**Hand-over note: failure-analysis laboratory, acid opening of chips**

The laboratory needs a benchtop two-acid decapsulator: a machine that jets hot acid at a plastic IC package until the die lies bare. They do it today with a pipette over a hotplate, and people get splashed. Other laboratories have the same problem, so we plan on 60 machines a year. It is a premium instrument; safety and a clean opening sell it before price does.

What they need:

- Sulfuric acid, nitric acid, or a mixture set in steps of 10% or finer.
- Flow from 1 to 8 ml/min, with sulfuric acid at 200 °C or more where it meets the package.
- First package: 24 x 24 x 3.4 mm, opened over a 12 mm square. Packages weigh up to 50 g. Changing to another size must not need a screwdriver.
- Acid comes in their 250 ml amber bottles (GL28 neck, 66 mm across, 149 mm high). Waste goes into their 500 ml bottle (GL45, 84 mm across, 144 mm high).
- It works in a fume cupboard, in a space 850 mm wide, 600 mm deep and 550 mm high. That includes plugs, cables and anything that swings open in use.
- At most 35 kg, carried in by two people.
- A leak of up to 500 ml stays inside the machine and stops the pumping.
- The operator can see the bottles and the work area while it runs. Opening any guard stops acid and movement.
- Eight hours a day in a room at 25 °C.
- On the bench: 230 V through a standard C13 lead, 450 W at most; nitrogen at 5 bar in 3.2 mm tube; an extract line that takes 3.2 mm vent tubes.

We are a small instrument workshop. There is no money for moulds or press tools, and one fitter builds each machine.

---

## What the acid asks for

At 8 ml/min, sulfuric acid carries about 0.37 W/K, so heating it by 220 K takes 81 W. I estimate another 120 W of losses from a head at 250 °C. Two 175 W cartridges cover both. With a 50 W supply, which I expect to lose 10 W itself, the machine is rated at 410 W.

The jet must hit the package at the lowest flow too. At a steady 1 ml/min, a 0.75 mm nozzle gives 0.04 m/s, which rises less than 0.1 mm. So flow has to be set by pauses between full-speed strokes.

## Choices weighed

| Question | Chosen | Loses, and why |
|---|---|---|
| Layout | Waste, main unit and console side by side | Bottles behind the head: one 100 mm seat more makes the swept depth 605 mm, over the 600 allowed. One case: electronics share air with acid |
| Heating | Tube clamped between hot blocks; 3 ml is hot | Heated flask: 250 ml of hot acid to spill |
| Metering | Ceramic piston pumps, 50 µl a turn | Gas-pressed bottles: glass under pressure, and flow changes with each acid's viscosity |
| Closing the cover | Pneumatic cylinder, run on the nitrogen | Motor and screw: more electrics near the hot head, and force depends on position |
| Plate the head hangs from | 304, 10 mm | Aluminium conducts about ten times the heat to the lift |

## Mixing by counted strokes

Each acid bottle has a normally closed valve. Both lines meet at a cross, and a dosing pump fills a small PTFE vessel. Twenty strokes make 1 ml, so the mixture can be set in 5% steps. A feed pump drives the acid on; 160 rpm x 50 µl = 8 ml/min.

At the relief valve's 150 kPa, the liquid asks for a mean torque of 150 kPa x 50 mm³ / 2π = 1.2 mN m. The stepper is rated at 0.2 N m, and the rest is for seal friction. Peak jet speed is 50 mm³ / 0.188 s / 0.44 mm² x π/2 = 0.95 m/s, enough to rise 46 mm; the package is 3.5 mm above the tip.

## The hot head

A single PTFE tube, 3.2 x 2 mm, lies in a groove between two aluminium blocks. It has no joint between the blocks, and the groove is open at both ends, so a weeping tube drips into the tray. I estimate that its 960 mm pass 1.4 W/K. Acid then leaves 225 K x e^(−1.4/0.37), about 5 K, below the blocks.

A collar on the upper block rises inside the PTFE nozzle body to 3 mm under the packing's seat. Without it, acid would cool on the way up. I expect 220 °C at the package at 1 ml/min and 237 °C at 8. The nozzle unscrews from above when it clogs.

## Holding package and cover

The package lies face down on an 18 mm FKM packing with a 12 mm window. A loose locator centres both. The presser spring is 13 mm compressed at 2.9 N/mm: 38 N on 180 mm² is 0.21 MPa, ten times the 20 kPa working pressure.

The cylinder has a 32 mm bore and a 12 mm rod. At 300 kPa it pulls down with 691 mm² x 0.30 = 207 N and lifts with 241 N. With 12 N of weight, less the spring's 38 N and 50 N from the 10 kPa flush, 131 N stay on the rim seal. At 270 kPa it is 111 N. Solid FKM would not yield 0.5 mm under that, so the seal must be soft closed-cell FKM sheet, which I expect to need 85 N. The parts list still says only FKM rubber.

The arm's 16 mm square tongue sees 207 N x 102 mm at the lift block: 32 MPa round its M8 hole. The carriage takes 207 N x 113 mm over its 43 mm body, a pair of 545 N, and one of 165 N sideways because the cylinder stands 34 mm off the arm's line; it is rated at 6.37 kN. Arm, cylinder, lift plate, support plate and sample block close the force among themselves, so the casing carries none of it.

## Hoods, leaks and interlocks

Three clear PVC hoods swing on friction pivots. Disc springs press with 390 N: 390 x 0.28 x 8 mm x 2 faces x 2 pivots = 3.5 N m. The acid hood needs 0.65 kg x 170 mm = 1.1 N m, so it stays where it is left. A 100 N pull on an open hood puts (29 − 3.5 N m) / 18 mm / 2 screws / 34 mm² = 21 MPa on the PVC at its stop screws.

Drips fall through the pans into two drawer trays of 2.2 and 0.57 l. A sensing band on each tray's low side stops the pumps. Hood, stop, glass cover, rear cover, waste cover and gas pressure switches all drop one relay, which feeds pumps, acid valves and heater. An opened hood, or a rear or waste cover drawn off, also lets the lift valve spring to its closed centre, which halts the stroke.

## Pieces and how they are made

At 60 a year everything we make but the coiled presser spring and the two boards is cut from stock.

| Pieces | Material | Process and what it asks |
|---|---|---|
| Pans, plinths, decks, housings, console | 304, 1.5 mm; hood walls 2 mm | Laser and brake; 0.5 mm corner seams. Pan sides are TIG-welded |
| Drip trays | 316, 0.8 mm; ends 1.5 mm | Laser, brake, TIG |
| Support plate | 304, 10 mm | Laser, drilled and tapped |
| Arm, hinge lugs | 304 | Milled from plate |
| Presser body, bushes, guide, locator | 304 | Turned; the locator's pockets milled |
| Heater blocks | 6061 | Milled, PTFE-coated |
| Lift plate, block, bracket | 6061 | Milled, anodised |
| Sample block, nozzle parts, vessel, caps, presser pin | PTFE | Turned, some then milled |
| Bottle seats; friction washers | HDPE; PP | Turned |
| Hood panes; handles | PVC | Routed sheet; sawn profile; solvent cement |
| Seals; keypad films | FKM; PC | Knife-cut; a laser would free hydrogen fluoride from the FKM |
| Two boards | FR4 | Etched and soldered |

Pumps, valves, cylinder, rail, heaters, sensors, regulators, glassware and connectors are bought.

## Tubes and leads

Acid and gas both run in 3.2 mm tube. Loops above and behind the acid bottles let a bottle come forward with its cap off. Mains to the heaters runs in a PTFE conduit to a roofed bay that no acid tube enters. Two cables join console and main unit at the rear.

## Building and servicing

The fitter equips the pan first: rear panel, head with lift, heaters, then the pump plate. The housing drops over them. Sample block, decks, arm and cover, plinth, bottles and hoods follow. The waste unit slides onto two sleeves and is tied on; the console plugs in last.

For head service the console moves aside, two side screws come out, and the etch deck lifts 20 mm off its studs. With heaters, tubes and sample block off, four screws free the head to the front.

## Check against the brief

The model that follows still lacks the coil limiter, the higher cover switches and the other changes asked for above and below; all hold up its release.

- Mixture steps: met, 5% at 1 ml.
- Flow 1 to 8 ml/min: to be tested at the top, where 8 ml/min takes the pump's full 160 rpm with no reserve, so any slip in the pump calls for a faster drive; pauses set the rest.
- 200 °C at the package: to be tested; 220 °C expected at the worst flow.
- Package and quick change: met; the locator's 24.3 mm pocket takes 24 mm, 50 g is 0.5 N beside the presser's 38 N, and locator and packing lift out. An even opening over the 12 mm square is to be tested. The seat idles near 204 °C, so a hot change needs tweezers, and the deck a hot-surface sign, which isn't in the model yet.
- Bottles: met; seats of 70 and 85 mm take 66 and 84 mm, and the caps are GL28 and GL45.
- Space: met while the trays stay in. Width 752 mm over screw heads, depth 505 mm with hoods swinging and cables on, height 492 mm with hoods open.
- Mass: I budget 25 kg, and the pieces add up nearer 29. Under 35 either way; to be weighed.
- 500 ml leak: met on volume, with 14% spare in the waste tray; to be tested with water.
- View: met, through the clear hoods. Stop on opening: missed for a cover that is tipped open; the three hoods are switched, and so are the rear and waste covers, which could otherwise come off while acid runs. Each cover presses a plunger switch on the panel below it, which opens within 3 mm. If the cover is drawn straight back, 23 − 3 = 20 mm of its sides are then still inside the housing. Tipped out at the top, the rear cover turns about its lower edge: with the top 23 mm out, the plunger 4.5 mm above that edge has moved only 23 x 4.5 / 195 = 0.5 mm, and acid can run on. The waste cover does the same. Both switches must go up on brackets to half the height of their covers, where they open with the top 2 x 3 = 6 mm out; the stop is then to be tested. The decks come off only with the hoods open.
- Eight hours a day: to be tested. I expect 62 °C at the lift's valve and cylinder, which are bought for 70.
- Vents: met, three unions take 3.2 mm tube. Nitrogen: the regulator is bought for 10 bar against 5, but the inlet union has no stated rating; one for at least 5 bar must be specified. Power: met, through a C14 inlet; 2 x 175 + 50 + 10 = 410 W, with the 24 V supply's own losses. Cartridges of 200 W would warm the head sooner, but come to 460 W.
- Tooling: met, no moulds. One fitter: not shown; the hours for each machine have to be worked out for 60 a year. Price: not costed.

Weak spots, which stay open:

- The rim seal's margin is small at low gas pressure: 270 kPa in the cylinder and a 12 kPa flush, the limits of the pressure switches, leave 100 N against 85. A trip at 250 would leave 86 N. The regulator's 300 kPa gives a stroke 30 kPa to sag before the lift halts; the seal's 85 N and the friction of cylinder and rail, which these sums leave out, have to be measured before acid runs. If together they pass 100 N, the seal must be softer.
- The coil's PTFE is rated to 260 °C and works at 250; the thermal cut-out opens only at 275, so it guards against fire, and guarding the tube is missed. A separate limiter with its own sensor at the coil must cut the heaters' mains before the tube reaches 260 °C; the sensor's place and the setting have to be worked out against the overshoot on warming up.
- The PTFE presser pin will creep, and the FKM packing runs above 200 °C; both are wear parts. FKM doesn't stand that for long, so the packing must change to FFKM, like the nozzle body's O-ring; how often each is replaced has to be tested.
- 304 beside hot acid will corrode if a packing leaks. The packing guide and locator, which it meets first, must be made of PTFE, with their play worked out hot.
- The main tray pulls out to the rear, so the machine must be turned to empty it. The waste tray pulls out to the left, and then stands 17 mm beyond the 850 mm space. A hand pump for acid must therefore come with the machine, though the parts list lacks it so far, and the instructions must have leaked acid drawn off in place, so that trays and machine are moved only when empty of it: with the waste bottle or the left acid bottle and its seat lifted out, the pump's tube reaches the tray through the pan's 60 mm drain.
- The hoods stop splashes but not fumes; the cupboard does that.

design.py (build123d, millimetres) builds the pieces and their assembly, and ends with product, the parts list, where each made piece names the folder of its shop programs. Its other words: bodies: what moves as one, the first standing still; joins: how the copies of a body hold; joints: a tree, each at 0 in the pose drawn; holds_by: the pair that keeps a setting, or hand, or load; stops: copies that meet at the end of a range; followers: pushed along until they touch; springs: their two ends; cables: drawn only; order: each copy with the way it comes from, and how far; show: about six seconds of the product at work; yearly: how many are made in a year; spec: the ratings, loads, sizes and flows of such a product; drives: what moves each axis; tools: tool points with their payload. Part 1 of 6:

FILE: design.py
"""Benchtop two-acid decapsulator for plastic IC packages: waste unit, main unit and console."""

import math
from contextlib import contextmanager

from build123d import *


# ---- Sheet and holes ----
T, WALL_T = 1.5, 2  # stainless sheet; the two walls that carry the hoods are thicker
WALL_OUT = WALL_T - T  # so their sides stand out by this
FOLD = 2 * T  # outer radius of a bend, whose inner radius is one thickness
SEAM = 0.5  # between two flanges at a corner
SLIP = 0.1  # a cover over its pan
PITCH = {3: 0.5, 4: 0.7, 5: 0.8, 6: 1, 8: 1.25}
CLEAR = {3: 3.4, 4: 4.5, 5: 5.5, 6: 6.6, 8: 9}
CLINCH_HOLE = {3: 4.2, 4: 5.4}
COUNTERBORE_M3, COUNTERBORE_M4 = 6.5, 8
COUNTERSINK = {3: 6.8, 5: 11.3}
GROMMET_HOLE, GROMMET_H, FLOOR_GROMMET_H = 16, 2, 8  # in a pan's floor it stands higher than the pan's lip
LEAD_IN = 0.5  # chamfer at the mouth of a seat
RELIEF_W, RELIEF_DEEP = 2.5, 1.1  # behind a thread of 1.5 pitch
NECK, NECK_HOLE = 16, 16.2  # M16 x 1 neck of the panel fittings

# ---- The three units: x of each middle, and half widths ----
WASTE_X, WASTE_HALF = 71, 71
MAIN_X, MAIN_HALF, MAIN_PLINTH_HALF = 372, 222, 211
CONSOLE_X, CONSOLE_HALF = 676, 74
ACID_X, ETCH_X = 264, 501  # middles of the two hoods of the main unit
STEP_X = 382  # where the acid deck meets the etch deck

# ---- Heights and depths ----
FOOT_H, POST_H = 12, 35
FLOOR_Z = FOOT_H + T
PAN_Z = FLOOR_Z + POST_H
PAN_TOP = PAN_Z + T
PAN_FRONT, PAN_LIP_Z, PAN_SIDE_Z = -8, 56, 68
WALL_Y, TOP_Z = 205, 308
MAIN_REAR, WASTE_REAR = 290, 235
PANEL_Z = 110  # top of the service panel
SLOPE = 25  # deck fronts, hood fronts and visor lips lean back by this
DECK_NOSE_Y, DECK_NOSE_Z = -5, 57
BOTTLE_DECK_Z, ETCH_DECK_Z = 73, 121
ACID_DECK_X, ACID_DECK_HALF = (MAIN_X - MAIN_HALF + STEP_X - SEAM) / 2, (STEP_X - SEAM - MAIN_X + MAIN_HALF) / 2
ETCH_DECK_X, ETCH_DECK_HALF = (MAIN_X + MAIN_HALF + STEP_X) / 2, (MAIN_X + MAIN_HALF - STEP_X) / 2
VISOR_Y, VISOR_LIP_Z = 128, 276
PERFORATION_D, PERFORATION_PITCH, PERFORATIONS, PERFORATION_ROWS = 3, 6, 30, (32.5, 37)
VENT_X, VENT_Y, VENT_W, VENT_L, VENT_PITCH, VENTS = 326, 272, 3, 16, 6, 48

# ---- Screws of the casing ----
SIDE_SCREW_Z = 60
DECK_SCREW_Y, HOUSING_SCREW_Y, COLUMN_SCREW_Y = (50, 170), (225, 270), (213, 226)
COVER_SCREW_Z, COVER_SCREW_IN, COVER_DEPTH = (125, 225), 13, 23
WASTE_DECK_SCREWS = [(WASTE_X - 45, 60), (WASTE_X + 45, 60)]  # x, z
DECK_HOOKS = {"acid": [(ACID_X - 40, 60), (ACID_X + 100, 60)], "etch": [(394, 107), (410, 107)]}  # x, z of the keyhole studs that these decks drop onto
HOOK_HOLE, HOOK_NECK, HOOK_NECK_L, HOOK_HEAD, HOOK_SLOT, DECK_LIFT = 5.4, 2.5, 1.7, 4.5, 3, 20  # with two side screws out, a deck lifts and comes forward
VISOR_SCREW_Z, VISOR_SCREW_IN, VISOR_FLANGE_Z = 298, 18, 291
MAIN_POSTS = [(MAIN_X + x, y) for x in (-198, 198) for y in (20, 272)] + [(MAIN_X, 20)]
WASTE_POSTS = [(WASTE_X + x, y) for x in (-52, 52) for y in (20, 220)]
TIE_CORNER, TIE_LEGS, TIE_SCREW_X, TIE_SCREW_Y, TIE_MARGIN = (MAIN_X - MAIN_HALF - WALL_OUT, WASTE_REAR), (35, 28), 125, 252, 10
COVER_POSTS, COVER_POST_L, COVER_POST_FLATS, COVER_POST_THREAD = [(TIE_SCREW_X, z) for z in COVER_SCREW_Z], WASTE_REAR - T - WALL_Y - WALL_T, 8, 10
WALL_NOTCH_X, WALL_NOTCH_Z = (422, 583), 112  # way for the support plate, the head's lines and the conduit
LINK_Y, LINK_ACID_Z, LINK_LEAD_Z, LINK_HOLE, LINK_NOTCH = 220, 78, 180, 14.4, 17  # sleeves from the main unit to the waste unit
LINK_GAP = MAIN_X - MAIN_HALF - WASTE_X - WASTE_HALF - 2 * WALL_OUT
SLEEVE_D, SLEEVE_BORE, SLEEVE_L, COLLAR_D, COLLAR_L = 14, 10, 19, 18, LINK_GAP - 0.4
LINK_UNION, LINK_SOCKET = (106, 125), (55, LINK_LEAD_Z)  # x, z: behind the waste cover the tube and the cable part, and nut and plug pass the sleeves
UNION_STAND, UNION_EAR, SOCKET_EAR, EAR_T = 7, -11, 14, 4

# ---- Plinths, trays and their sensors ----
FRONT_SCREW_Z, SWITCH_PITCH, BAR_PITCH = 29, 23, 141
BAR_L, BAR_W, BAR_T, BAR_WEB, BAR_RECESS = 155, 16, 6, 2.5, 33
TRAY_H, TRAY_T, TRAY_FALL = 30, 0.8, 2  # the floor falls by so many degrees to one side; the ends, which a hand pushes, are of the casing's sheet
PULL_IN, PULL_NOTCH = 30, 40  # the plinth's notch lets a finger behind the tray's outer end, under its high side
MAIN_TRAY, WASTE_TRAY = (386, 258), (191, 120)  # across and along the way out; they hold 2.2 and 0.57 l
TRAYS = {"Main": (MAIN_TRAY, Pos(MAIN_X, 159, FLOOR_Z) * Rot(0, 0, 90)), "Waste": (WASTE_TRAY, Pos(63, 120, FLOOR_Z) * Rot(0, 0, 180))}  # drawers, to the rear and to the left
PLINTH_WINDOW, PLINTH_WINDOWS = (140, 200), [(-85, 140), (85, 140)]  # in the floor under the main tray
BAND_L, BAND_W, BAND_T, BAND_IN, BAND_HEAD = 110, 8, 1.5, 8, 3.5  # the sensing band lies along a tray's low side
LEAK_W, LEAK_DEEP, LEAK_H, LEAK_THREAD, LEAK_IN = 20, 12, 9, 7.5, 12
MAIN_LEAD_HOLE, WASTE_LEAD_HOLE = (172, 250), (45, LINK_Y)
DRAIN_D = 60  # under each bottle
# Drains of the pans as x, y, width, depth; each lies well inside its tray's mouth, and those under the etch head pass no finger
MAIN_DRIPS = [(315, 236.5, 250, 7), (315, 247.5, 250, 7), (285, 42, 190, 6), (ETCH_X, 42, 90, 6), (ETCH_X, 67, 60, 8), *[(470, y, 120, 8) for y in (102, 114, 126)]]
WASTE_DRIPS = [(88, 199, 50, 20), (WASTE_X, 42, 60, 6)]

# ---- Hoods ----
PANE, SIDE_PANE, BUMPER_H, BUMPER_Z = 3, 4, 3, 64.5
HOODS = {"waste": (WASTE_X, 64), "acid": (ACID_X, 111), "etch": (ETCH_X, 78)}  # middle, half width
BOTTLE_PANE_L, ETCH_PANE_L = 250, 240
HOOD_REAR, HOOD_GAP, EAR_FRONT, EAR_ROOT = 201, 2.5, 158, 148
ROOF_GAP, KEY_WAY = 4, (32, 10)  # the etch hood's roof closes round the slot guard, so that no finger reaches the lift; notches pass the stop pins and their key
HEEL_Y, HEEL_Z = 150, 150  # the bottle hoods' lower rear corners are cut off
PIVOT_Y, PIVOT_Z, HOOD_OPEN = 174, 291, 90
LUG_T, LUG_R, LUG_SCREWS, LUG_THREAD = 8, 16, (6.5, -15), 8
LUG_HEEL, LUG_HEEL_ANGLE, LUG_CHAMFER, LUG_PILOT, LUG_PILOT_DEEP = 23, 40, 0.8, 8, 1.5
BACKING_W, BACKING_T, BACKING_ENDS = 20, 5, (-13, 53)  # downward from the pivot
STOP_R, STOP_ANGLE, STOP_PIN, STOP_SLOT = 18, -72, 8.5, 8.9
FRICTION_D, FRICTION_T, THRUST_T = 22, 1, 1
PIVOT_HOLE, FRICTION_HUB, FRICTION_HUB_L = 12, 12.08, 1.8
DISC_FITTED, DISC_DRAWN = 2.2, 2.5  # three disc springs, 3.15 free, give 390 N; they are drawn into the bush that presses them
BUSH_D, BUSH_BORE, BUSH_HOLE, BUSH_HEAD_D, BUSH_HEAD_H = 7.9, 5.2, 8.2, 22, 4
PIVOT_CAP_D, PIVOT_CAP_H = 20, 4
BUSH_L = 2 * FRICTION_T + SIDE_PANE + THRUST_T + DISC_FITTED
VISOR_HALF = {bay: HOODS[bay][1] - SIDE_PANE - FRICTION_T - LUG_T for bay in ("waste", "acid")}
PANE_FOOT = 3  # the front pane stands on the handle's bead
HANDLE_SECTION = [(-5, -PANE), (PANE_FOOT, -PANE), (PANE_FOOT, 0), (25, 0), (25, 22), (11, 22), (11, 19), (22, 19), (22, 3), (PANE_FOOT, 3), (PANE_FOOT, 5), (-5, 5)]  # up the slope, outward
MAGNET_S, MAGNET_L, MAGNET_W, MAGNET_SLOT = -1, 30, 5, (35.6, 5.2)  # it lies along the reed, 23 away at most, and gives it 3.5 mT

# ---- Bottles ----
BOTTLE_Y, BOTTLE_PITCH, BOTTLE_Z = 116, 104, 56
ACID_BOTTLES = [ACID_X - BOTTLE_PITCH / 2, ACID_X + BOTTLE_PITCH / 2]
ACID_D, ACID_SHOULDER, ACID_H, ACID_NECK, ACID_NECK_PITCH, ACID_ROOT = 66, 90, 149, 28, 3, 26  # GL28, DIN 168
WASTE_D, WASTE_SHOULDER, WASTE_H, WASTE_NECK, WASTE_NECK_PITCH, WASTE_ROOT = 84, 100, 144, 45, 4, 42.3  # GL45, DIN 168
NECK_PLAY, NECK_FLANK, NECK_TURNS = 0.2, 30, 2  # a cap's thread is so much larger than its bottle's
RIDGE_TIP, RIDGE_ROUND, GROOVE_TIP, RUN_OUT = 0.3, 0.2, 0.4, 1.5  # in pitches
SEAT_FLANGE, SEAT_FLOOR, SEAT_DRAIN = 4, 3, 8
ACID_SEAT, WASTE_SEAT, WASTE_SEAT_PLAY = (100, 78, 70), (114, 95, 85), 0.4  # flange, body, bore
CAP_D, CAP_SKIRT_D, CAP_H, CAP_SKIRT_H, CAP_BORE_H = 42, 38, 36, 22, 22
WASTE_CAP_D, WASTE_CAP_H, WASTE_CAP_BORE_H = 55, 29, 19
INSERT_T, INSERT_PLAY, ACID_INSERT, WASTE_INSERT = 3, 0.3, 18, 30  # the caps turn on inserts that carry the tubes
FULL_Z, FULL_D, FULL_L, FULL_GAP, FULL_NUT_H = 145, 12, 55, 1, 4  # the waste bottle's level switch trips at 430 ml; it reaches 8, and the acid is 3.7 away at most
FULL_Y = BOTTLE_Y + WASTE_D / 2 + FULL_GAP
TUBE_DX, TUBE_Y, TUBE_Z, WASTE_PORT_DX = 3, 120, 280, 7
TUBE_D, TUBE_GRIP, LEAD_D = 3.2, 3.1, 3  # acid and gas run in the same size of tube
PORT_D, PORT_PITCH, PORT_CORE, PORT_DEEP, PORT_FLOOR, PASSAGE_D = 6.35, 0.907, 5.5, 6.5, 8, 3  # 1/4-28 UNF with a flat floor for the ferrule
NAME_PLATE, NAME_PLATE_Y, NAME_PLATE_T = (66, 24), 50, 0.5

HEAD_Y = 114
SUPPORT_Z, SUPPORT_T, PILLAR_H = 100, 10, 50
SUPPORT_TOP = SUPPORT_Z + SUPPORT_T
PILLARS = [(-57, -68), (57, -68), (-57, 73), (37, 73)]  # from the nozzle
SUPPORT_FORK = [(44, -45), (52, -75), (65, -75), (54, -25), (54, 25)]  # right half: a seat for the sample block, and a leg to the front pillar
SUPPORT_NECK = [(43, 42), (43, 79), (31, 79), (31, 50), (11, 50), (11, 133), (49, 133), (49, 150), (-48, 150), (-48, 79), (-63, 79), (-63, 67), (-38, 67), (-38, 46)]  # past the cylinder, with an ear for each rear pillar
SUPPORT_OUTLINE = SUPPORT_FORK + SUPPORT_NECK + [(-x, y) for x, y in reversed(SUPPORT_FORK)]
SUPPORT_R, SUPPORT_BORE, SUPPORT_SLOT, SUPPORT_SINK = 5, 54, 46, 4.4  # the head slides out of the slot to the front
BLOCK_D, BLOCK_H, BLOCK_SPIGOT, BLOCK_SPIGOT_H, BLOCK_HOLE = 130, 17, 52, 4, 132  # the deck lifts off over the block
BLOCK_SEAL_D, BLOCK_SEAL_Z, BLOCK_DISH_D, BLOCK_DISH_Z = 114, 15.5, 78, 13
COLUMN_BORE = 43.5  # wherever the column passes: it grows from 42 to 43.3 when hot
DISH_DRAIN = (0, -33)
BLOCK_SCREWS, BLOCK_SCREW_HOLE, BLOCK_COUNTERBORE, BLOCK_SINK, BLOCK_WASHER_T = [(x, y) for x in (-49, 49) for y in (-20, 20)], 4.5, 8, 4, 0.5  # under the rim seal, with room for the block to grow
SEAL_D, SEAL_BORE, SEAL_T, SEAL_SQUEEZE = 113.6, 80, 2, 0.5
NOZZLE_TOP = SUPPORT_TOP + BLOCK_DISH_Z + 1  # the packing's seat
HEATER_W, UPPER_T, LOWER_T, SPACER_H = 90, 20, 8, 10
UPPER_Z = SUPPORT_Z - SPACER_H - UPPER_T
LOWER_Z = UPPER_Z - LOWER_T
HEAD_BOLTS = [(x, y) for x in (-31, 31) for y in (-38, 38)]
CARTRIDGE_D, CARTRIDGE_L, CARTRIDGE_Y, CARTRIDGE_BORE_L, CARTRIDGE_TAIL, FLANGE_T, FLANGE_REACH = 8, 80, 22, 77, 4, 1, 9
CUTOUT_PITCH, CUTOUT_THREAD, HEATER_EARTH_Y, HEATER_EARTH_THREAD = 24, 6, -40, 8
PROBE_Z, PROBE_THREAD = UPPER_T + SPACER_H / 2, 8  # in the collar, between the cartridges and the seat
GUTTER_W, GUTTER_DEEP = 8, 1.5  # round the collar and out to the front, away from the terminals
COLUMN_D, COLUMN_H, SEAT_T, SKIRT_H, STEM_D, STEM_BORE = 42, 32, 3, 11, 20, 20.5  # the nozzle body; its stem grows tight in the collar when hot
COLUMN_Z = NOZZLE_TOP - COLUMN_H
NECK_D, PILOT_PLAY = 32, 0.1  # the collar centres both the nozzle body and the sample block: 0.1 off at most, against the O-ring's squeeze of 0.5
PILOT_D, PILOT_TOP, COLLAR_TOP = COLUMN_BORE - PILOT_PLAY, NOZZLE_TOP - SKIRT_H - 0.5 - UPPER_Z, NOZZLE_TOP - SEAT_T - UPPER_Z
COLUMN_RING, COLUMN_CORD, COLUMN_GROOVE_Z, COLUMN_GROOVE_W = 36.5, 4, 22.5, 5.5  # O-ring 36.5 x 4, squeezed 12% cold and 25% hot
DIMPLE_D, DIMPLE_DEEP, DIMPLE_Z = 4.5, 1.5, UPPER_Z + PROBE_Z - COLUMN_Z  # for a set screw, with room for the stem's growth
WELL_D, WELL_DEEP, FEED_X, DRAIN_X, FEED_D, RETURN_D = 12, 4, -2.5, 5.5, 2, 2.5
HOT_PORT_D, HOT_PORT_CORE, HOT_PORT_DEEP, HOT_PORT_FLOOR = 6, 5, 13.5, 15  # M6, with a flat floor for the ferrule
NOZZLE_THREAD, NOZZLE_THREAD_L, NOZZLE_RELIEF, NOZZLE_FLATS, NOZZLE_HEAD_H, NOZZLE_TIP_D, NOZZLE_LAND = 5, 7, (3.8, 1.3), 6, 2.5, 3, 3
NOZZLE_H = 3.5  # the tip ends under the packing's seat, clear of the presser when the cover is shut without a package
NOZZLE_SEAT_DEEP, NOZZLE_SEAT_FLOOR = 8.2, 9.5  # under the well: its thread, and its core hole
NOZZLE_BORE = 0.75  # each stroke is run at full speed, and throws 0.95 m/s, enough to rise 46; pauses between strokes set the flow
COIL_BORE, COIL_BEND, COIL_PITCH, COIL_HALF_TURNS, COIL_TAIL_R, COIL_GROOVE_W = 2, 10, 4.2, 9, 20, 3.3
COIL_Z = UPPER_Z - TUBE_D / 2
RELIEF_VALVE, HEAD_UNION, CATCH_POT = (418, 156), (447, 143), (418, 60)  # x, y on the pan, left of the head
POT_D, POT_H, POT_PORT_Z, POT_REACH = 40, 44, 35, 27  # its ports lie 38 under the dish
POT_SENSOR = (CATCH_POT[0] - (POT_D + LEAK_DEEP) / 2, CATCH_POT[1])
GUIDE_D, GUIDE_H, GUIDE_SINK, GUIDE_PLAY = 50, 4.3, 1, 0.2  # its rim stays 0.7 under the package, however large that is
PACKING_W, PACKING_T, PACKING_WINDOW = 18, 3, 12  # the presser seats the package on it with 0.21 MPa, ten times the working pressure
SAMPLE_W, SAMPLE_T = 24, 3.4
LOCATOR_H, LOCATOR_STEP, LOCATOR_PLAY, LOCATOR_R = 4.2, 2.3, 0.3, 1.5  # locator and packing are cut to suit each kind of package

# ---- Terminal bay: all mains wiring of the main unit lies in it or in its conduit ----
BAY_T, BAY_X, BAY_Y, BAY_HALF, BAY_DEEP, BAY_TOP = 1, ETCH_X + HEATER_W / 2 + 1, 129, 72, 39, SUPPORT_Z - 1
HEATER_Z = UPPER_Z + UPPER_T / 2
BAY_WINDOW, BAY_WINDOW_Y = (84, UPPER_T), 110  # the heater block's right face closes it
TERMINAL_Y, TERMINAL_SCREWS = 168, [(-4.5, 0), (4.5, 0)]
BAY_SCREWS = [(TERMINAL_Y, HEATER_Z + z) for z, _ in TERMINAL_SCREWS]
MAIN_EARTH = (577, 105)  # x, y; the stud hangs under the bay's roof
CONDUIT_D, CONDUIT_BORE, CONDUIT_Y = 20, 17, BAY_Y + BAY_HALF - 3
CONDUIT_L = MAIN_REAR - T - 3 - CONDUIT_Y

# ---- Cover, presser and arm ----
COVER_D, COVER_RIM_D, COVER_H, COVER_WALL, COVER_ROOF, COVER_R, COVER_HOLE = 88, 100, 38, 4, 5, 12, 17
COVER_Z = SUPPORT_TOP + BLOCK_SEAL_Z + SEAL_T - SEAL_SQUEEZE
GLASS_WASHER_D, GLASS_WASHER_T = 26, 1
PRESSER_Z = COVER_Z + COVER_H + GLASS_WASHER_T
PRESSER_D, PRESSER_H, PRESSER_SPIGOT, PRESSER_SPIGOT_H = 32, 20, 19.95, 9.5
PRESSER_NECK, PRESSER_NECK_L, PRESSER_NECK_PITCH, PRESSER_BORE, PRESSER_FLOOR, PRESSER_PORT_Z = 16, 20, 1.5, 13, 2, 14
GRUB_Z, GRUB_GROOVE_D, GRUB_GROOVE_W = 5, 18, 4.6
NUT_D, NUT_H = 27, 13
PIN_D, PIN_BORE, PIN_HEAD_D, PIN_HEAD_H, PIN_TAIL_D, PIN_TRAVEL = 9.9, 10.1, 12.6, 4, 8, 5
ARM_Z = PRESSER_Z + PRESSER_H
ARM_W, ARM_T, ARM_SHOULDER, ARM_L, ARM_TONGUE, ARM_BORE, ARM_BORE_H, ARM_THREAD = 32, 16, 79, 104, 16, 20, 10, 20
PIN_Z = NOZZLE_TOP + PACKING_T + SAMPLE_T
PIN_SHANK = PRESSER_Z + PRESSER_FLOOR + PIN_TRAVEL - PIN_Z
SPRING_Z = PIN_Z + PIN_SHANK + PIN_HEAD_H
SPRING_D, SPRING_WIRE, SPRING_COILS, SPRING_FREE, SPRING_FITTED = 12, 1.3, 7, 32, ARM_Z + ARM_BORE_H - SPRING_Z
PIN_TAIL = SPRING_FITTED - PIN_TRAVEL
GUARD_W, GUARD_H, GUARD_T, GUARD_R, GUARD_Z, SLOT_W, SLOT_H, SLOT_Z = 48, 121, 8, 8, 219.5, 18, 88, 220
GUARD_SCREWS, GUARD_PILOT, GUARD_PILOT_DEEP = [(x, z) for x in (-16, 16) for z in (-42, 42)], 2.3, 6.5

# ---- Lift; x is from the nozzle ----
LIFT_TRAVEL, CYLINDER_STROKE = 59, 60
LIFT_PLATE_Y, LIFT_PLATE_T = 252, 12
LIFT_PLATE_OUTLINE = [(-48, 110), (55, 110), (55, 196), (12, 196), (12, 168), (-17, 168), (-17, 288), (-48, 288)]
LIFT_PLATE_SCREWS, LIFT_PLATE_THREAD = (-38, -3, 40), 17
RAIL_X, RAIL_Z, RAIL_L, RAIL_W, RAIL_H, RAIL_PITCH, RAIL_SINK = -33, 216, 140, 15, 10, 40, 4.5
RAIL_HOLES = [RAIL_Z + k * RAIL_PITCH for k in (-1.5, -0.5, 0.5, 1.5)]
CARRIAGE_Z, CARRIAGE_H, CARRIAGE_W, CARRIAGE_L, CARRIAGE_PITCH = 186, 16, 32, 58.8, 25
CARRIAGE_HOLES = [(RAIL_X + x * CARRIAGE_PITCH / 2, CARRIAGE_Z + z * CARRIAGE_PITCH / 2) for x in (-1, 1) for z in (-1, 1)]
LIFT_BLOCK_T, LIFT_GROOVE, LIFT_SINK, PURGE_HOLE = 20, 2, 3.5, 6
LIFT_BLOCK_Y = LIFT_PLATE_Y - CARRIAGE_H - LIFT_BLOCK_T
LUG_Z = (216, 226)  # the rod's lug on the lift block
LIFT_BLOCK_OUTLINE = [(-52, 166), (13, 166), (13, LUG_Z[0]), (46, LUG_Z[0]), (46, LUG_Z[1]), (-52, LUG_Z[1])]
CYLINDER_X, CYLINDER_Y, CYLINDER_Z, ROD_HOLE = 34, 227, 180, 11
# The rod's side and the lift's weight clamp the cover on the rim seal; the pressure switches stop the pumps before the flush can blow by
CYLINDER_D, CYLINDER_TUBE, CYLINDER_BORE, CYLINDER_CAP, CYLINDER_L, CYLINDER_NOSE, ROD_D, ROD_END_D = 37.5, 33.6, 32, 17, 124, 26, 12, 10
BRACKET_W, BRACKET_T, BRACKET_FRONT, BRACKET_SCREW_DX, BRACKET_THREAD = 38, 10, 17, 11, 9
LIFT_VALVE_X, LIFT_VALVE_Z, LIFT_VALVE_SCREWS = 24, 146, [(0, -18), (0, 12)]

# ---- Pump plate and what it carries; x, z of each ----
PLATE_X, PLATE_HALF, PLATE_Y, PLATE_TOP, PLATE_FOOT, PLATE_RIB = 313, 133, 211, 297, 233, 13
MOUNT_Y = PLATE_Y + T
STAND = 22  # every port lies this far from its mounting face
LINE_Y, LINE_Z = MOUNT_Y + STAND, 100
PLATE_SCREWS = [(x, 223) for x in (200, 302, 404)]
VALVES = {"sulfuric": (198, LINE_Z), "nitric": (198, 153), "first purge": (198, 206), "second purge": (396, 226)}
PUMPS = {"dosing": (292, LINE_Z), "feed": (384, LINE_Z)}
ACID_CROSS, FEED_TEE, PURGE_CROSS, MANIFOLD = (239, 130), (431, 68), (418, 274), (281, 250)  # set off from their neighbours, so that each tube can be sprung into its nuts
CHECKS = [(242, TUBE_Z), (346, TUBE_Z)]
VESSEL = (338, 132)
VESSEL_D, VESSEL_H, VESSEL_BORE, VESSEL_FLOOR, VESSEL_THREAD, VESSEL_THREAD_PITCH = 48, 63, 20, 22, 24, 1.5
VESSEL_SCREWS, VESSEL_SEAT, VESSEL_COUNTERBORE, WASHER_T = [(-6, 14), (6, 14)], 30.5, 9.5, 0.8
VESSEL_CAP_D, VESSEL_CAP_H, VESSEL_STUB, VESSEL_PORT_R = 35, 12, 9, 8
VESSEL_PORTS = [(VESSEL_PORT_R * math.cos(math.radians(a)), VESSEL_PORT_R * math.sin(math.radians(a))) for a in (180, 60, 300)]  # to the detector, from the dosing pump, nitrogen
DETECTOR = (VESSEL[0] - VESSEL_PORT_R, 228)
VALVE_SCREWS, JUNCTION_SCREWS, MANIFOLD_SCREWS, DETECTOR_SCREW = [(-8, 6), (8, 6)], [(-5.5, 5.5), (-5.5, -5.5)], [(-12, -5.5), (12, -5.5)], (-6, 0)
PUMP_SCREWS, PUMP_SEAT = [(-15.5, 36), (15.5, 36)], 31.5
VALVE_REACH, PUMP_REACH, JUNCTION_REACH, MANIFOLD_REACH, MANIFOLD_DX, HUB_H, FITTING_H = 24, 24, 17, 28, 12, 32, 7

# ---- Service panel; x, z of each ----
PANEL_Y = MAIN_REAR - T
GEAR_Y, GEAR_REACH, BULKHEAD_IN = PANEL_Y - STAND, 22, 8
GAS_INLET, VENT_OUTLET, POT_OUTLET = (545, 68), (MANIFOLD[0], 96), (480, 94)
HIGH_REGULATOR, GAS_CROSS, LOW_REGULATOR, GAS_RELIEF, ADJUSTER = (505, 68), (438, 95), (375, 95), (324, 95), (274, 64)  # 300 kPa for the lift, 10 kPa for purge and flush
PRESSURE_SWITCHES, DISPLAY_CUT, DISPLAY_Z, PRESSURE_SCREWS = [(404, 58), (341, 58)], (24, 12), 10, [(-10, 21), (10, 21)]  # high and low, at their ports' height
MAIN_SIGNAL, MAIN_HEATER = (216, 76), (572, 84)
SIGNAL_CUT, SIGNAL_PITCH, SIGNAL_TOP, SIGNAL_ROW, WAYS, WAY_PITCH = (56, 9), 63.5, 14, 9.5, 19, 3.8  # D-sub 37
HEATER_THREAD, SOCKET_BACK, PLUG_L, POST_L = 20, 13, 45, 5
WASTE_VENT = (WASTE_X - TUBE_DX, TUBE_Z)  # on the waste cover
REAR_SWITCH, WASTE_SWITCH = (302, PANEL_Z), (75, PAN_SIDE_Z)  # at the top edge of each pan's panel, where the screwed covers press them
COVER_SWITCH_W, COVER_SWITCH_DEEP, COVER_SWITCH_SCREWS, COVER_SWITCH_LEAD = 16, 12, [(-5, -8.5), (5, -8.5)], -5

# ---- Console; x is from its middle ----
CONSOLE_SEAM_Z, CONSOLE_TOP, CONSOLE_REAR, TOWER_Y, TOWER_LAP_Z = 99, 242, 245, 209, 78
LID_NOSE_Y, LID_NOSE_Z, LID_SLOPE, LID_REAR, LID_FLANGE_Z, LID_SKIRT_Z, LID_PLAY = -4, 124, 29, 208.5, 217, 82, 0.2
STOP_SWITCH, STOP_SWITCH_HOLE = (44, 59), 20
KEYPAD_S, BEZEL, OVERLAY, FILM = 121, (122, 230), (108, 215), 0.25  # s runs up the lid
WINDOWS = {"Temperature window": (39, 15, [(-26.5, 159.5), (-26.5, 125)]), "Time window": (49, 15, [(19.5, 159.5), (19.5, 125)])}
KEYS = {"Key": (20, 9, [(x, 103) for x in (-33, -11, 11, 33)] + [(x, 74) for x in (-29, 0, 29)]), "Stop key": (21, 15, [(-28, 37)]), "Start key": (30, 15, [(30, 37)])}
KEY_OPENINGS, PIP_D = {"Key": (20, 15), "Stop key": (25, 17), "Start key": (34, 17)}, 6  # in the lid, where the overlay flexes
LAMPS, LAMP_D, WINDOW_LEDGE = [(x, 180) for x in (-4, 15, 34)], 3.2, 1.5
DISPLAY_BOARD, DISPLAY_BOARD_S, DISPLAY_STAND, BOARD_T = (102, 182), 108, 10, 1.6
DISPLAY_SCREWS = [(-45, 23), (45, 23), (0, 55), (-45, 88), (45, 88), (0, 88), (-45, 192), (45, 192)]
CONTROL_BOARD, CONTROL_BOARD_Y, CONTROL_STAND = (124, 132), 104, 50
CONTROL_SCREWS = [(x, CONTROL_BOARD_Y + y) for x in (-56, 56) for y in (-60, 0, 60)]
CONTROL_PLUGS = {"supply": (34, 58), "relay": (19, 58), "harness": (-22, 57), "display": (-22, -57), "stop": (14, -58)}  # on the board
DISPLAY_PLUG = (0, 142)
SUPPLY, SUPPLY_Y = (82, 99, 30), 120
SUPPLY_SCREWS = [(x, SUPPLY_Y + y) for x in (-31, 31) for y in (-37, 37)]
CONSOLE_FEET, CONSOLE_EARTH, TOWER_EARTH = [(x, y) for x in (-58, 58) for y in (18, 226)], (50, 205), (55, 140)
INLET, INLET_CUT, INLET_PITCH = (-32, 45), (47.5, 27.5), 40  # IEC C14
CONSOLE_HEATER, CONSOLE_SIGNAL = (38, 48), (-18, 116)
RELAY, RELAY_PITCH = (22, 184), 47.6
TOWER_SCREWS, LID_SCREWS = [(-55, 88), (55, 88)], [(-50, 226), (50, 226)]
LID_STUD, LID_HOOK_W, LID_SLIDE, LID_EARTH = (10, 92), 4.4, 11, (28, 226)  # the lid's front hooks under two flush studs
CONSOLE_VENT_Y, CONSOLE_VENT_Z, CONSOLE_VENTS = 196, 221, 11

LOW = (Align.CENTER, Align.CENTER, Align.MIN)
HIGH = (Align.CENTER, Align.CENTER, Align.MAX)
UP, DOWN, FRONT, BACK, LEFT, RIGHT = (0, 0, 1), (0, 0, -1), (0, -1, 0), (0, 1, 0), (-1, 0, 0), (1, 0, 0)
SIN, COS, TAN = (f(math.radians(SLOPE)) for f in (math.sin, math.cos, math.tan))
LID_CREST = LID_NOSE_Z + (LID_REAR - LID_NOSE_Y) * math.tan(math.radians(LID_SLOPE))
LID_NORMAL = (0, -math.sin(math.radians(LID_SLOPE)), math.cos(math.radians(LID_SLOPE)))
LID_FACE = Plane((0, LID_NOSE_Y, LID_NOSE_Z), RIGHT, LID_NORMAL)


def deck_y(z, before=0):
    """Where the decks' sloped front, or a plane so far before it, crosses the height z."""
    return DECK_NOSE_Y + (z - DECK_NOSE_Z) * TAN - before / COS


def pane_top(length):
    """Height of the upper inner edge of a hood's front pane."""
    return DECK_NOSE_Z + length * COS - PANE * SIN


def lug_places(bay):
    """x of the middle of a hood's two lugs: inside the bottle hoods, outside the etch hood."""
    middle, half = HOODS[bay]
    reach = half + FRICTION_T + LUG_T / 2 if bay == "etch" else half - SIDE_PANE - FRICTION_T - LUG_T / 2
    return [middle - reach, middle + reach]


def visor_screws(bay):
    return [(HOODS[bay][0] + side * (VISOR_HALF[bay] - VISOR_SCREW_IN), VISOR_SCREW_Z) for side in (-1, 1)]


def lug_screws(bay):
    return [(x, PIVOT_Z + z) for x in lug_places(bay) for z in LUG_SCREWS]


def leak_place(unit):
    """The socket that a tray's sensing band meets, and that stops the tray."""
    (across, along), place = TRAYS[unit]
    return place * Pos(-along / 2 - BAND_HEAD - LEAK_DEEP / 2, across / 2 - LEAK_IN, 0) * Rot(0, 0, 90)


def plan_of(place):
    return place.position.X, place.position.Y


def pair(middle, pitch):
    return [(middle[0] + side * pitch / 2, middle[1]) for side in (-1, 1)]


def front_screws(middle, pitch):
    return pair((middle, FRONT_SCREW_Z), pitch)


def shifted(points, x=0, y=0):
    return [(a + x, b + y) for a, b in points]


def facing(point, way):
    """A place at point whose z axis looks along way."""
    return Location(Plane(point, BACK if abs(way[0]) > 0.9 else RIGHT, way))


def upright(y):
    """The plane at depth y, with x to the right and its own y upward; it looks to the front."""
    return Plane.XZ.offset(-y)


def sideways(x):
    """The plane at x, with its own x to the rear and its own y upward; it looks to the right."""
    return Plane.YZ.offset(x)


# ---- Features that many pieces share; each works on the part being built ----

def outline(points, radius=0):
    with BuildSketch(mode=Mode.PRIVATE) as sketch:
        with BuildLine():
            Polyline(*points, close=True)
        make_face()
        if radius:
            fillet(sketch.vertices(), radius)
    return sketch.sketch


def round_corners(sketch, points, radius):
    fillet([sketch.vertices().sort_by_distance((*p, 0))[0] for p in points], radius)


def turned(points):
    """Revolves a section of (radius, z) points about z."""
    revolve(Plane.XZ * outline(points), Axis.Z)


def pierce(plane, d, points, depth=WALL_T):
    """Round holes through a sheet whose one face lies in the plane."""
    with Locations(plane), Locations(*points):
        Cylinder(d / 2, 2 * depth + 0.2, mode=Mode.SUBTRACT)


def window(plane, w, h, r, points):
    with BuildSketch(plane, mode=Mode.PRIVATE) as cut, Locations(*points):
        RectangleRounded(w, h, r) if 2 * r < min(w, h) else SlotOverall(max(w, h), min(w, h), rotation=90 * (h > w))
    extrude(cut.sketch, amount=WALL_T + 0.1, both=True, mode=Mode.SUBTRACT)


def bore(places, d, depth):
    with Locations(*places):
        Cylinder(d / 2, depth, align=HIGH, mode=Mode.SUBTRACT)


def lead_in(place, d):
    with Locations(place):
        Cone(d / 2, d / 2 + LEAD_IN, LEAD_IN, align=HIGH, mode=Mode.SUBTRACT)


def tap(places, d, depth):
    """Blind metric threads, drilled two pitches deeper."""
    bore(places, d, depth)
    bore(places, round(d - PITCH[d], 1), depth + 2 * PITCH[d])


def port(places):
    bore(places, PORT_D, PORT_DEEP)
    bore(places, PORT_CORE, PORT_FLOOR)


def fold(profile, base, half, cheek, t=T, ends=(-1, 1)):
    """Folded sheet, even about x = 0. Its outer face runs through the (y, z) corners of profile; leg number base carries
    a side flange at each of the ends, cut to the (y, z) outline cheek."""
    corners, across, radius = [Vector(0, *p) for p in profile], Vector(RIGHT), 2 * t
    ways = [(b - a).normalized() for a, b in zip(corners, corners[1:])]
    flange = sideways(0) * outline(cheek)
    side = math.copysign(1, across.cross(ways[base]).dot(flange.face().center() - corners[base]))
    inward = [across.cross(way) * side for way in ways]
    angles = [a.get_angle(b) for a, b in zip(ways, ways[1:])]
    setback = [0, *(radius * math.tan(math.radians(a / 2)) for a in angles), 0]
    for k, (way, normal) in enumerate(zip(ways, inward)):
        start, length = corners[k] + way * setback[k], (corners[k + 1] - corners[k]).length - setback[k] - setback[k + 1]
        width = 2 * (half - radius if k == base else half)
        with Locations(Plane(start + way * length / 2, RIGHT, normal)):
            Box(width, length, t, align=LOW)
        if k:
            revolve(Plane(start + normal * t / 2, RIGHT, way) * Face.make_rect(2 * (half - radius), t), Axis(start + normal * radius, across * -side), angles[k - 1])
        flange -= Plane(start, way, RIGHT) * Face.make_rect(2000, 2 * (radius if k == base else t + SEAM))
        if k == base:
            root, root_length = start, length
    way, normal = ways[base], inward[base]
    along = [(Vector(v) - root).dot(way) for v in flange.vertices() if abs((Vector(v) - root).dot(normal) - radius) < 1e-4]
    first, last = max(min(along), 0), min(max(along), root_length)
    for end in ends:
        edge = root + way * (first + last) / 2 + across * end * (half - radius)
        revolve(Plane(edge + normal * t / 2, way, RIGHT) * Face.make_rect(last - first, t), Axis(edge + normal * radius, (across * end).cross(normal)), 90)
        extrude(flange.moved(Pos(end * half, 0, 0)), amount=t, dir=(-end, 0, 0))


def channel(profile, half, t=T):
    """Sheet bent one way only, even about x = 0. Its outer face runs through the (y, z) corners of profile, with the metal on their left."""
    corners = [Vector(p) for p in profile]
    lefts = [Vector(UP).cross(b - a).normalized() for a, b in zip(corners, corners[1:])]
    inner = [tuple(corner + (a + b) * t / (1 + a.dot(b)))[:2] for corner, a, b in zip(corners, lefts[:1] + lefts, lefts + lefts[-1:])]
    with BuildSketch(sideways(0), mode=Mode.PRIVATE) as section:
        Polygon(*profile, *reversed(inner), align=None)
        round_corners(section, profile[1:-1], 2 * t)
        round_corners(section, inner[1:-1], t)
    extrude(section.sketch, amount=half, both=True)


def rectangle(y0, y1, z0, z1):
    return [(y0, z0), (y1, z0), (y1, z1), (y0, z1)]


# ---- Casing: each piece has its origin under its own middle, on the bench, at the plinths' front ----

def pan_half(half):
    """Half the width of a pan between its sides."""
    return half - 2 * T - SLIP


def pan(middle, half, rear, panel_z, posts, drips, lead_hole, bottles):
    """The floor that a unit is built on, with a gutter lip in front and a panel behind."""
    channel([(PAN_FRONT, PAN_LIP_Z), (PAN_FRONT, PAN_Z), (rear, PAN_Z), (rear, panel_z)], pan_half(half))
    floor = Plane.XY.offset(PAN_Z)
    pierce(floor, CLEAR[4], shifted(posts, -middle))
    pierce(floor, GROMMET_HOLE, shifted([lead_hole], -middle))
    pierce(floor, DRAIN_D, [(x - middle, BOTTLE_Y) for x in bottles])
    for x, y, w, deep in drips:
        window(floor, w, deep, 6, [(x - middle, y)])


def pan_side(rear, side_screws):
    """Drawn in the machine's y and z. It is TIG-welded on along floor, lip and panel, so that the pan is tight to its lip."""
    corners = [(PAN_FRONT, PAN_Z), (rear, PAN_Z), (rear, PAN_SIDE_Z), (deck_y(PAN_SIDE_Z) + 5, PAN_SIDE_Z), (deck_y(PAN_LIP_Z) + 5, PAN_LIP_Z), (PAN_FRONT, PAN_LIP_Z)]
    with BuildSketch(mode=Mode.PRIVATE) as side:
        Polygon(*corners, align=None)
        round_corners(side, corners[:2], FOLD)
    extrude(side.sketch, amount=T)
    pierce(Plane.XY, CLINCH_HOLE[3], [(y, SIDE_SCREW_Z) for y in DECK_SCREW_Y + side_screws])


def signal_cut(plane, middle):  # D-sub 37
    window(plane, *SIGNAL_CUT, 2, [middle])
    pierce(plane, CLEAR[3], pair(middle, SIGNAL_PITCH))


def make_main_pan():
    with BuildPart() as part:
        pan(MAIN_X, MAIN_HALF, MAIN_REAR, PANEL_Z, MAIN_POSTS, MAIN_DRIPS, MAIN_LEAD_HOLE, ACID_BOTTLES)
        floor, panel = Plane.XY.offset(PAN_Z), upright(MAIN_REAR)
        pierce(floor, CLEAR[5], shifted(PILLARS, ETCH_X - MAIN_X, HEAD_Y))
        pierce(floor, CLEAR[4], shifted([*PLATE_SCREWS, RELIEF_VALVE, CATCH_POT, POT_SENSOR], -MAIN_X))
        pierce(floor, 4, shifted([HEAD_UNION], UNION_EAR - MAIN_X))
        pierce(panel, NECK_HOLE, shifted([GAS_INLET, VENT_OUTLET, POT_OUTLET, ADJUSTER, HIGH_REGULATOR, LOW_REGULATOR], -MAIN_X))
        pierce(panel, CLEAR[4], shifted([GAS_CROSS, GAS_RELIEF], -MAIN_X))
        window(panel, *DISPLAY_CUT, 1, shifted(PRESSURE_SWITCHES, -MAIN_X, DISPLAY_Z))
        pierce(panel, CLEAR[3], [p for x, z in PRESSURE_SWITCHES for p in shifted(PRESSURE_SCREWS, x - MAIN_X, z)])
        signal_cut(panel, shifted([MAIN_SIGNAL], -MAIN_X)[0])
        pierce(panel, CLEAR[3], shifted(COVER_SWITCH_SCREWS, REAR_SWITCH[0] - MAIN_X, REAR_SWITCH[1]))
        pierce(panel, HEATER_THREAD + 0.2, shifted([MAIN_HEATER], -MAIN_X))
    return part.part


def make_main_pan_side():
    with BuildPart() as part:
        pan_side(MAIN_REAR, HOUSING_SCREW_Y)
    return part.part


def make_waste_pan():
    with BuildPart() as part:
        pan(WASTE_X, WASTE_HALF, WASTE_REAR, PAN_SIDE_Z, WASTE_POSTS, WASTE_DRIPS, WASTE_LEAD_HOLE, [WASTE_X])
        pierce(upright(WASTE_REAR), CLEAR[3], shifted(COVER_SWITCH_SCREWS, WASTE_SWITCH[0] - WASTE_X, WASTE_SWITCH[1]))
    return part.part


def make_waste_pan_side():
    with BuildPart() as part:
        pan_side(WASTE_REAR, COLUMN_SCREW_Y)
    return part.part


def make_terminal_bay():
    """Wall, roof and ends that keep spray and drips off the mains. It is welded to the main pan, and the etch deck's side closes it; its x runs to the front."""
    with BuildPart() as part:
        fold([(0, PAN_TOP), (0, BAY_TOP), (BAY_DEEP, BAY_TOP)], 0, BAY_HALF, rectangle(0, BAY_DEEP, PAN_TOP, BAY_TOP), BAY_T)
        window(upright(0), *BAY_WINDOW, 2, [(BAY_Y - BAY_WINDOW_Y, HEATER_Z)])
        pierce(upright(0), CLINCH_HOLE[3], [(BAY_Y - y, z) for y, z in BAY_SCREWS])
        pierce(Plane.XY.offset(BAY_TOP), 4, [(BAY_Y - MAIN_EARTH[1], MAIN_EARTH[0] - BAY_X)])
        pierce(sideways(-BAY_HALF), CONDUIT_D + 0.2, shifted([MAIN_HEATER], -BAY_X))
    return part.part


def clear_lips(half, y, sides=(-1, 1), deep=FOLD):
    """Notches a wall's lower corners where the pan's sides pass."""
    with Locations(*[(side * half, y, PAN_SIDE_Z + 1) for side in sides]):
        Box(2 * (FOLD + 3), deep, PAN_SIDE_Z, align=HIGH, mode=Mode.SUBTRACT)


def plinth_holes(unit, middle, posts, screws):
    (across, along), tray = TRAYS[unit]
    floor = Plane.XY.offset(FOOT_H)
    pierce(floor, CLEAR[4], shifted([*posts, plan_of(leak_place(unit))], -middle))
    pierce(upright(0), CLEAR[3], shifted(screws, -middle))
    window(Plane(Pos(-middle, 0, 0) * tray), 2 * PULL_NOTCH, PULL_NOTCH, 10, [(along / 2, PULL_IN - across / 2)])


def make_main_plinth():  # open behind for its tray
    rear, floor = MAIN_REAR - FOLD, Plane.XY.offset(FOOT_H)
    with BuildPart() as part:
        fold([(0, PAN_Z), (0, FOOT_H), (rear, FOOT_H)], 1, MAIN_PLINTH_HALF, rectangle(0, rear, FOOT_H, PAN_Z))
        plinth_holes("Main", MAIN_X, MAIN_POSTS, front_screws(ACID_X, SWITCH_PITCH) + front_screws(ETCH_DECK_X, BAR_PITCH))
        window(floor, *PLINTH_WINDOW, 10, PLINTH_WINDOWS)
    return part.part


def make_waste_plinth():  # open on the left for its tray
    with BuildPart() as part:
        fold([(0, PAN_Z), (0, FOOT_H), (WASTE_REAR, FOOT_H), (WASTE_REAR, PAN_Z)], 1, WASTE_HALF, rectangle(0, WASTE_REAR, FOOT_H, PAN_Z), ends=(1,))
        plinth_holes("Waste", WASTE_X, WASTE_POSTS, front_screws(WASTE_X, SWITCH_PITCH))
    return part.part


def deck(bay, middle, half, top, flange_z, screwed_sides):
    """A cover with a sloped front, that stands on the pan and is hooked or screwed to the wall behind it."""
    fold([(DECK_NOSE_Y, DECK_NOSE_Z), (deck_y(top), top), (WALL_Y, top), (WALL_Y, flange_z)], 1, half,
         [(DECK_NOSE_Y + 1, PAN_TOP), (WALL_Y, PAN_TOP), (WALL_Y, top), (deck_y(top), top), (DECK_NOSE_Y + 1, DECK_NOSE_Z + 1 / TAN)])
    for x, z in DECK_HOOKS.get(bay, ()):
        window(upright(WALL_Y), HOOK_SLOT, 2 * (z - flange_z + HOOK_SLOT / 2 + SEAM), HOOK_SLOT / 2, [(x - middle, flange_z)])
    if flange_z < PAN_SIDE_Z:
        clear_lips(half, WALL_Y - SLIP, screwed_sides)
    for side in screwed_sides:
        pierce(sideways(side * half), CLEAR[3], [(y, SIDE_SCREW_Z) for y in DECK_SCREW_Y])


def make_waste_deck():
    with BuildPart() as part:
        deck("waste", WASTE_X, WASTE_HALF, BOTTLE_DECK_Z, PAN_TOP + 2, (-1, 1))
        pierce(upright(WALL_Y), CLINCH_HOLE[3], shifted(WASTE_DECK_SCREWS, -WASTE_X))
        pierce(Plane.XY.offset(BOTTLE_DECK_Z), WASTE_SEAT[1] + WASTE_SEAT_PLAY, [(0, BOTTLE_Y)])
    return part.part


def make_acid_deck():
    with BuildPart() as part:
        deck("acid", ACID_DECK_X, ACID_DECK_HALF, BOTTLE_DECK_Z, PAN_TOP + 2, (-1,))
        pierce(Plane.XY.offset(BOTTLE_DECK_Z), ACID_SEAT[1] + 1, [(x - ACID_DECK_X, BOTTLE_Y) for x in ACID_BOTTLES])
    return part.part


def make_etch_deck():
    top = Plane.XY.offset(ETCH_DECK_Z)
    with BuildPart() as part:
        deck("etch", ETCH_DECK_X, ETCH_DECK_HALF, ETCH_DECK_Z, ETCH_DECK_Z - 22, (1,))
        pierce(top, BLOCK_HOLE, [(ETCH_X - ETCH_DECK_X, HEAD_Y)])
        for row, y in enumerate(PERFORATION_ROWS):
            count = PERFORATIONS - row
            pierce(top, PERFORATION_D, [((k - (count - 1) / 2) * PERFORATION_PITCH, y) for k in range(count)])
        window(upright(WALL_Y), WALL_NOTCH_X[1] - WALL_NOTCH_X[0], 60, 3, [(sum(WALL_NOTCH_X) / 2 - ETCH_DECK_X, WALL_NOTCH_Z - 30)])
    return part.part


def housing(middle, half, rear, side_screws, cover_sides, bays, bottles):
    """Wall, roof and sides in one, open behind."""
    wall, half = upright(WALL_Y), half + WALL_OUT
    fold([(WALL_Y, PAN_TOP), (WALL_Y, TOP_Z), (rear, TOP_Z)], 0, half, rectangle(WALL_Y, rear, PAN_TOP, TOP_Z), WALL_T)
    clear_lips(half, WALL_Y + WALL_T, deep=2 * WALL_T)
    pierce(wall, GROMMET_HOLE, [(x - middle, TUBE_Z) for x in bottles])
    for bay in bays:
        pierce(wall, CLEAR[4], shifted(lug_screws(bay), -middle))
        if bay in VISOR_HALF:
            pierce(wall, CLEAR[3], shifted(visor_screws(bay), -middle))
    for side in (-1, 1):
        pierce(sideways(side * half), CLEAR[3], [(y, SIDE_SCREW_Z) for y in side_screws] + [(rear - COVER_SCREW_IN, z) for z in COVER_SCREW_Z if side in cover_sides])

def make_rear_housing():
    wall, x = upright(WALL_Y), ETCH_X - MAIN_X
    with BuildPart() as part:
        housing(MAIN_X, MAIN_HALF, MAIN_REAR, HOUSING_SCREW_Y, (-1, 1), ("acid", "etch"), ACID_BOTTLES)
        pierce(wall, HOOK_HOLE, shifted(DECK_HOOKS["acid"] + DECK_HOOKS["etch"], -MAIN_X))
        window(wall, SLOT_W + 2, SLOT_H + 2, 2, [(x, SLOT_Z)])
        pierce(wall, CLEAR[3], shifted(GUARD_SCREWS, x, GUARD_Z))
        pierce(sideways(TIE_CORNER[0] - MAIN_X), CLINCH_HOLE[4], [(TIE_SCREW_Y, z) for z in COVER_SCREW_Z])
        pierce(sideways(TIE_CORNER[0] - MAIN_X), LINK_HOLE, [(LINK_Y, LINK_ACID_Z), (LINK_Y, LINK_LEAD_Z)])
        window(wall, WALL_NOTCH_X[1] - WALL_NOTCH_X[0], 2 * (WALL_NOTCH_Z - PAN_TOP), 3, [(sum(WALL_NOTCH_X) / 2 - MAIN_X, PAN_TOP)])
        window(Plane.XY.offset(TOP_Z), VENT_W, VENT_L, VENT_W / 2, [(VENT_X - MAIN_X + (k - (VENTS - 1) / 2) * VENT_PITCH, VENT_Y) for k in range(VENTS)])
    return part.part


COLUMN_STUDS = COVER_POSTS + shifted([LINK_UNION], UNION_EAR) + shifted([LINK_SOCKET], 0, SOCKET_EAR)


def make_waste_column():
    with BuildPart() as part:
        housing(WASTE_X, WASTE_HALF, WASTE_REAR, COLUMN_SCREW_Y, (-1,), ("waste",), [WASTE_X])
        pierce(upright(WALL_Y), CLEAR[3], shifted(WASTE_DECK_SCREWS, -WASTE_X))
        pierce(upright(WALL_Y), 4, shifted(COLUMN_STUDS, -WASTE_X))  # flush studs
        pierce(sideways(WASTE_HALF + WALL_OUT), LINK_HOLE, [(LINK_Y, LINK_ACID_Z), (LINK_Y, LINK_LEAD_Z)])
        pierce(upright(WALL_Y), FULL_D + 0.2, [(0, FULL_Z)])
    return part.part


def cover(half, rear, bottom, sides):
    half, top = half - T - SLIP, TOP_Z - WALL_T - SEAM
    fold([(rear, bottom + SEAM), (rear, top)], 0, half, rectangle(rear - COVER_DEPTH, rear, bottom + SEAM, top))
    for side in sides:
        pierce(sideways(side * half), CLINCH_HOLE[3], [(rear - COVER_SCREW_IN, z) for z in COVER_SCREW_Z])


def make_rear_cover():
    with BuildPart() as part:
        cover(MAIN_HALF, MAIN_REAR, PANEL_Z, (-1, 1))
    return part.part


def make_waste_cover():  # screwed from the left and from behind, so that it comes off while the units stand together
    with BuildPart() as part:
        cover(WASTE_HALF, WASTE_REAR, PAN_SIDE_Z, (-1,))
        flange, edge = sideways(WASTE_HALF - T - SLIP), WASTE_REAR - COVER_DEPTH
        reach = 2 * (LINK_Y - edge) + LINK_NOTCH - 1
        window(flange, reach, LINK_NOTCH, 3, [(edge, LINK_LEAD_Z)])
        window(flange, reach, 2 * LINK_NOTCH, 3, [(edge, LINK_ACID_Z - LINK_NOTCH / 2)])
        pierce(upright(WASTE_REAR), NECK_HOLE, shifted([WASTE_VENT], -WASTE_X))
        pierce(upright(WASTE_REAR), CLEAR[4], shifted(COVER_POSTS, -WASTE_X))
    return part.part


def make_cover_post():  # from the waste column's wall to its cover and the tie bracket
    with BuildPart() as part:
        hexagon(COVER_POST_FLATS, 0, COVER_POST_L)
        tap([facing((0, 0, 0), DOWN), (0, 0, COVER_POST_L)], 4, COVER_POST_THREAD)
    return part.part


def make_tie_bracket():  # joins the two units that the waste line runs between, and takes the force of opening the waste hood
    across, along = TIE_LEGS
    with BuildPart() as part:
        with BuildSketch(Plane.XY.offset(COVER_SCREW_Z[0] - TIE_MARGIN)) as angle:
            Polygon((0, 0), (0, along), (-WALL_T, along), (-WALL_T, WALL_T), (-across, WALL_T), (-across, 0), align=None)
            round_corners(angle, [(0, 0)], 2 * WALL_T)
            round_corners(angle, [(-WALL_T, WALL_T)], WALL_T)
        extrude(amount=COVER_SCREW_Z[1] - COVER_SCREW_Z[0] + 2 * TIE_MARGIN)
        pierce(upright(0), CLEAR[5], [(TIE_SCREW_X - TIE_CORNER[0], z) for z in COVER_SCREW_Z])  # wide, so that both units stand on their feet
        pierce(sideways(0), CLEAR[5], [(TIE_SCREW_Y - TIE_CORNER[1], z) for z in COVER_SCREW_Z])
    return part.part


def make_link_sleeve():  # its collar is shut in between the two units, and a drip from either end falls into a pan
    with BuildPart() as part:
        Cylinder(SLEEVE_D / 2, SLEEVE_L)
        Hole(SLEEVE_BORE / 2)
        chamfer(part.edges().filter_by(GeomType.CIRCLE), LEAD_IN)
        Cylinder(COLLAR_D / 2, COLLAR_L)
        Hole(SLEEVE_BORE / 2)
    return part.part


def visor(bay):
    lip = (VISOR_Y - (TOP_Z - VISOR_LIP_Z) * TAN, VISOR_LIP_Z)
    fold([lip, (VISOR_Y, TOP_Z), (WALL_Y, TOP_Z), (WALL_Y, VISOR_FLANGE_Z)], 1, VISOR_HALF[bay] - SLIP, [lip, (WALL_Y, VISOR_LIP_Z), (WALL_Y, TOP_Z), (VISOR_Y, TOP_Z)])
    pierce(upright(WALL_Y), CLINCH_HOLE[3], shifted(visor_screws(bay), -HOODS[bay][0]))


def make_waste_visor():
    with BuildPart() as part:
        visor("waste")
    return part.part


def make_acid_visor():
    with BuildPart() as part:
        visor("acid")
    return part.part


def make_pump_plate():
    face = upright(PLATE_Y)
    with BuildPart() as part:
        fold([(PLATE_FOOT, PAN_TOP), (PLATE_Y, PAN_TOP), (PLATE_Y, PLATE_TOP)], 1, PLATE_HALF, rectangle(PLATE_Y, PLATE_Y + PLATE_RIB, PAN_TOP, PLATE_TOP))
        pierce(Plane.XY.offset(PAN_TOP), CLINCH_HOLE[4], shifted(PLATE_SCREWS, -PLATE_X))
        for d, points in plate_screws().items():
            pierce(face, CLINCH_HOLE[d], shifted(points, -PLATE_X))
        pierce(face, GROMMET_HOLE, [(x - PLATE_X, TUBE_Z) for x in ACID_BOTTLES])
    return part.part


def plate_screws():
    """x, z of the screws that hold things on the pump plate, by thread; all go in from the rear."""
    return {3: [p for valve in VALVES.values() for p in shifted(VALVE_SCREWS, *valve)] + shifted([ACID_CROSS, FEED_TEE, PURGE_CROSS, *CHECKS], *JUNCTION_SCREWS[0])
               + shifted(MANIFOLD_SCREWS, *MANIFOLD) + shifted([DETECTOR], *DETECTOR_SCREW),
            4: [p for pump in PUMPS.values() for p in shifted(PUMP_SCREWS, *pump)] + shifted(VESSEL_SCREWS, *VESSEL)}


def trough(size):
    """Floor and sides of a tray, which is drawn out along x. Its two ends are TIG-welded on, and it is tested with water."""
    across, along = size
    rise = across * math.tan(math.radians(TRAY_FALL))
    channel([(-across / 2, TRAY_H), (-across / 2, rise), (across / 2, 0), (across / 2, TRAY_H)], along / 2 - T, TRAY_T)


def make_main_tray():
    with BuildPart() as part:
        trough(MAIN_TRAY)
    return part.part


def make_main_tray_end():
    with BuildPart() as part:
        film(MAIN_TRAY[0], TRAY_H, T)
    return part.part


def make_waste_tray():
    with BuildPart() as part:
        trough(WASTE_TRAY)
    return part.part


def make_waste_tray_end():
    with BuildPart() as part:
        film(WASTE_TRAY[0], TRAY_H, T)
    return part.part


def make_switch_bar():  # carries the etch hood's switch behind the plinth's front
    with BuildPart() as part:
        Box(BAR_L, BAR_W, BAR_T, align=LOW)
        with Locations((ETCH_X - ETCH_DECK_X, 0)):
            Box(BAR_RECESS, BAR_W, BAR_T - BAR_WEB, align=LOW, mode=Mode.SUBTRACT)
        with Locations((0, 0, BAR_T)):
            with GridLocations(BAR_PITCH, 1, 2, 1):
                Hole(3 / 2)
            with Locations((ETCH_X - ETCH_DECK_X, 0)), GridLocations(SWITCH_PITCH, 1, 2, 1):
                CounterSinkHole(CLEAR[3] / 2, COUNTERSINK[3] / 2, counter_sink_angle=90)
    return part.part


# ---- Hoods: clear PVC panes, solvent-cemented ----

def hood_front(half, length):
    with BuildSketch(mode=Mode.PRIVATE) as pane, Locations((0, PANE_FOOT)):
        Rectangle(2 * half, length - PANE_FOOT, align=(Align.CENTER, Align.MIN))
    extrude(pane.sketch, amount=-PANE)
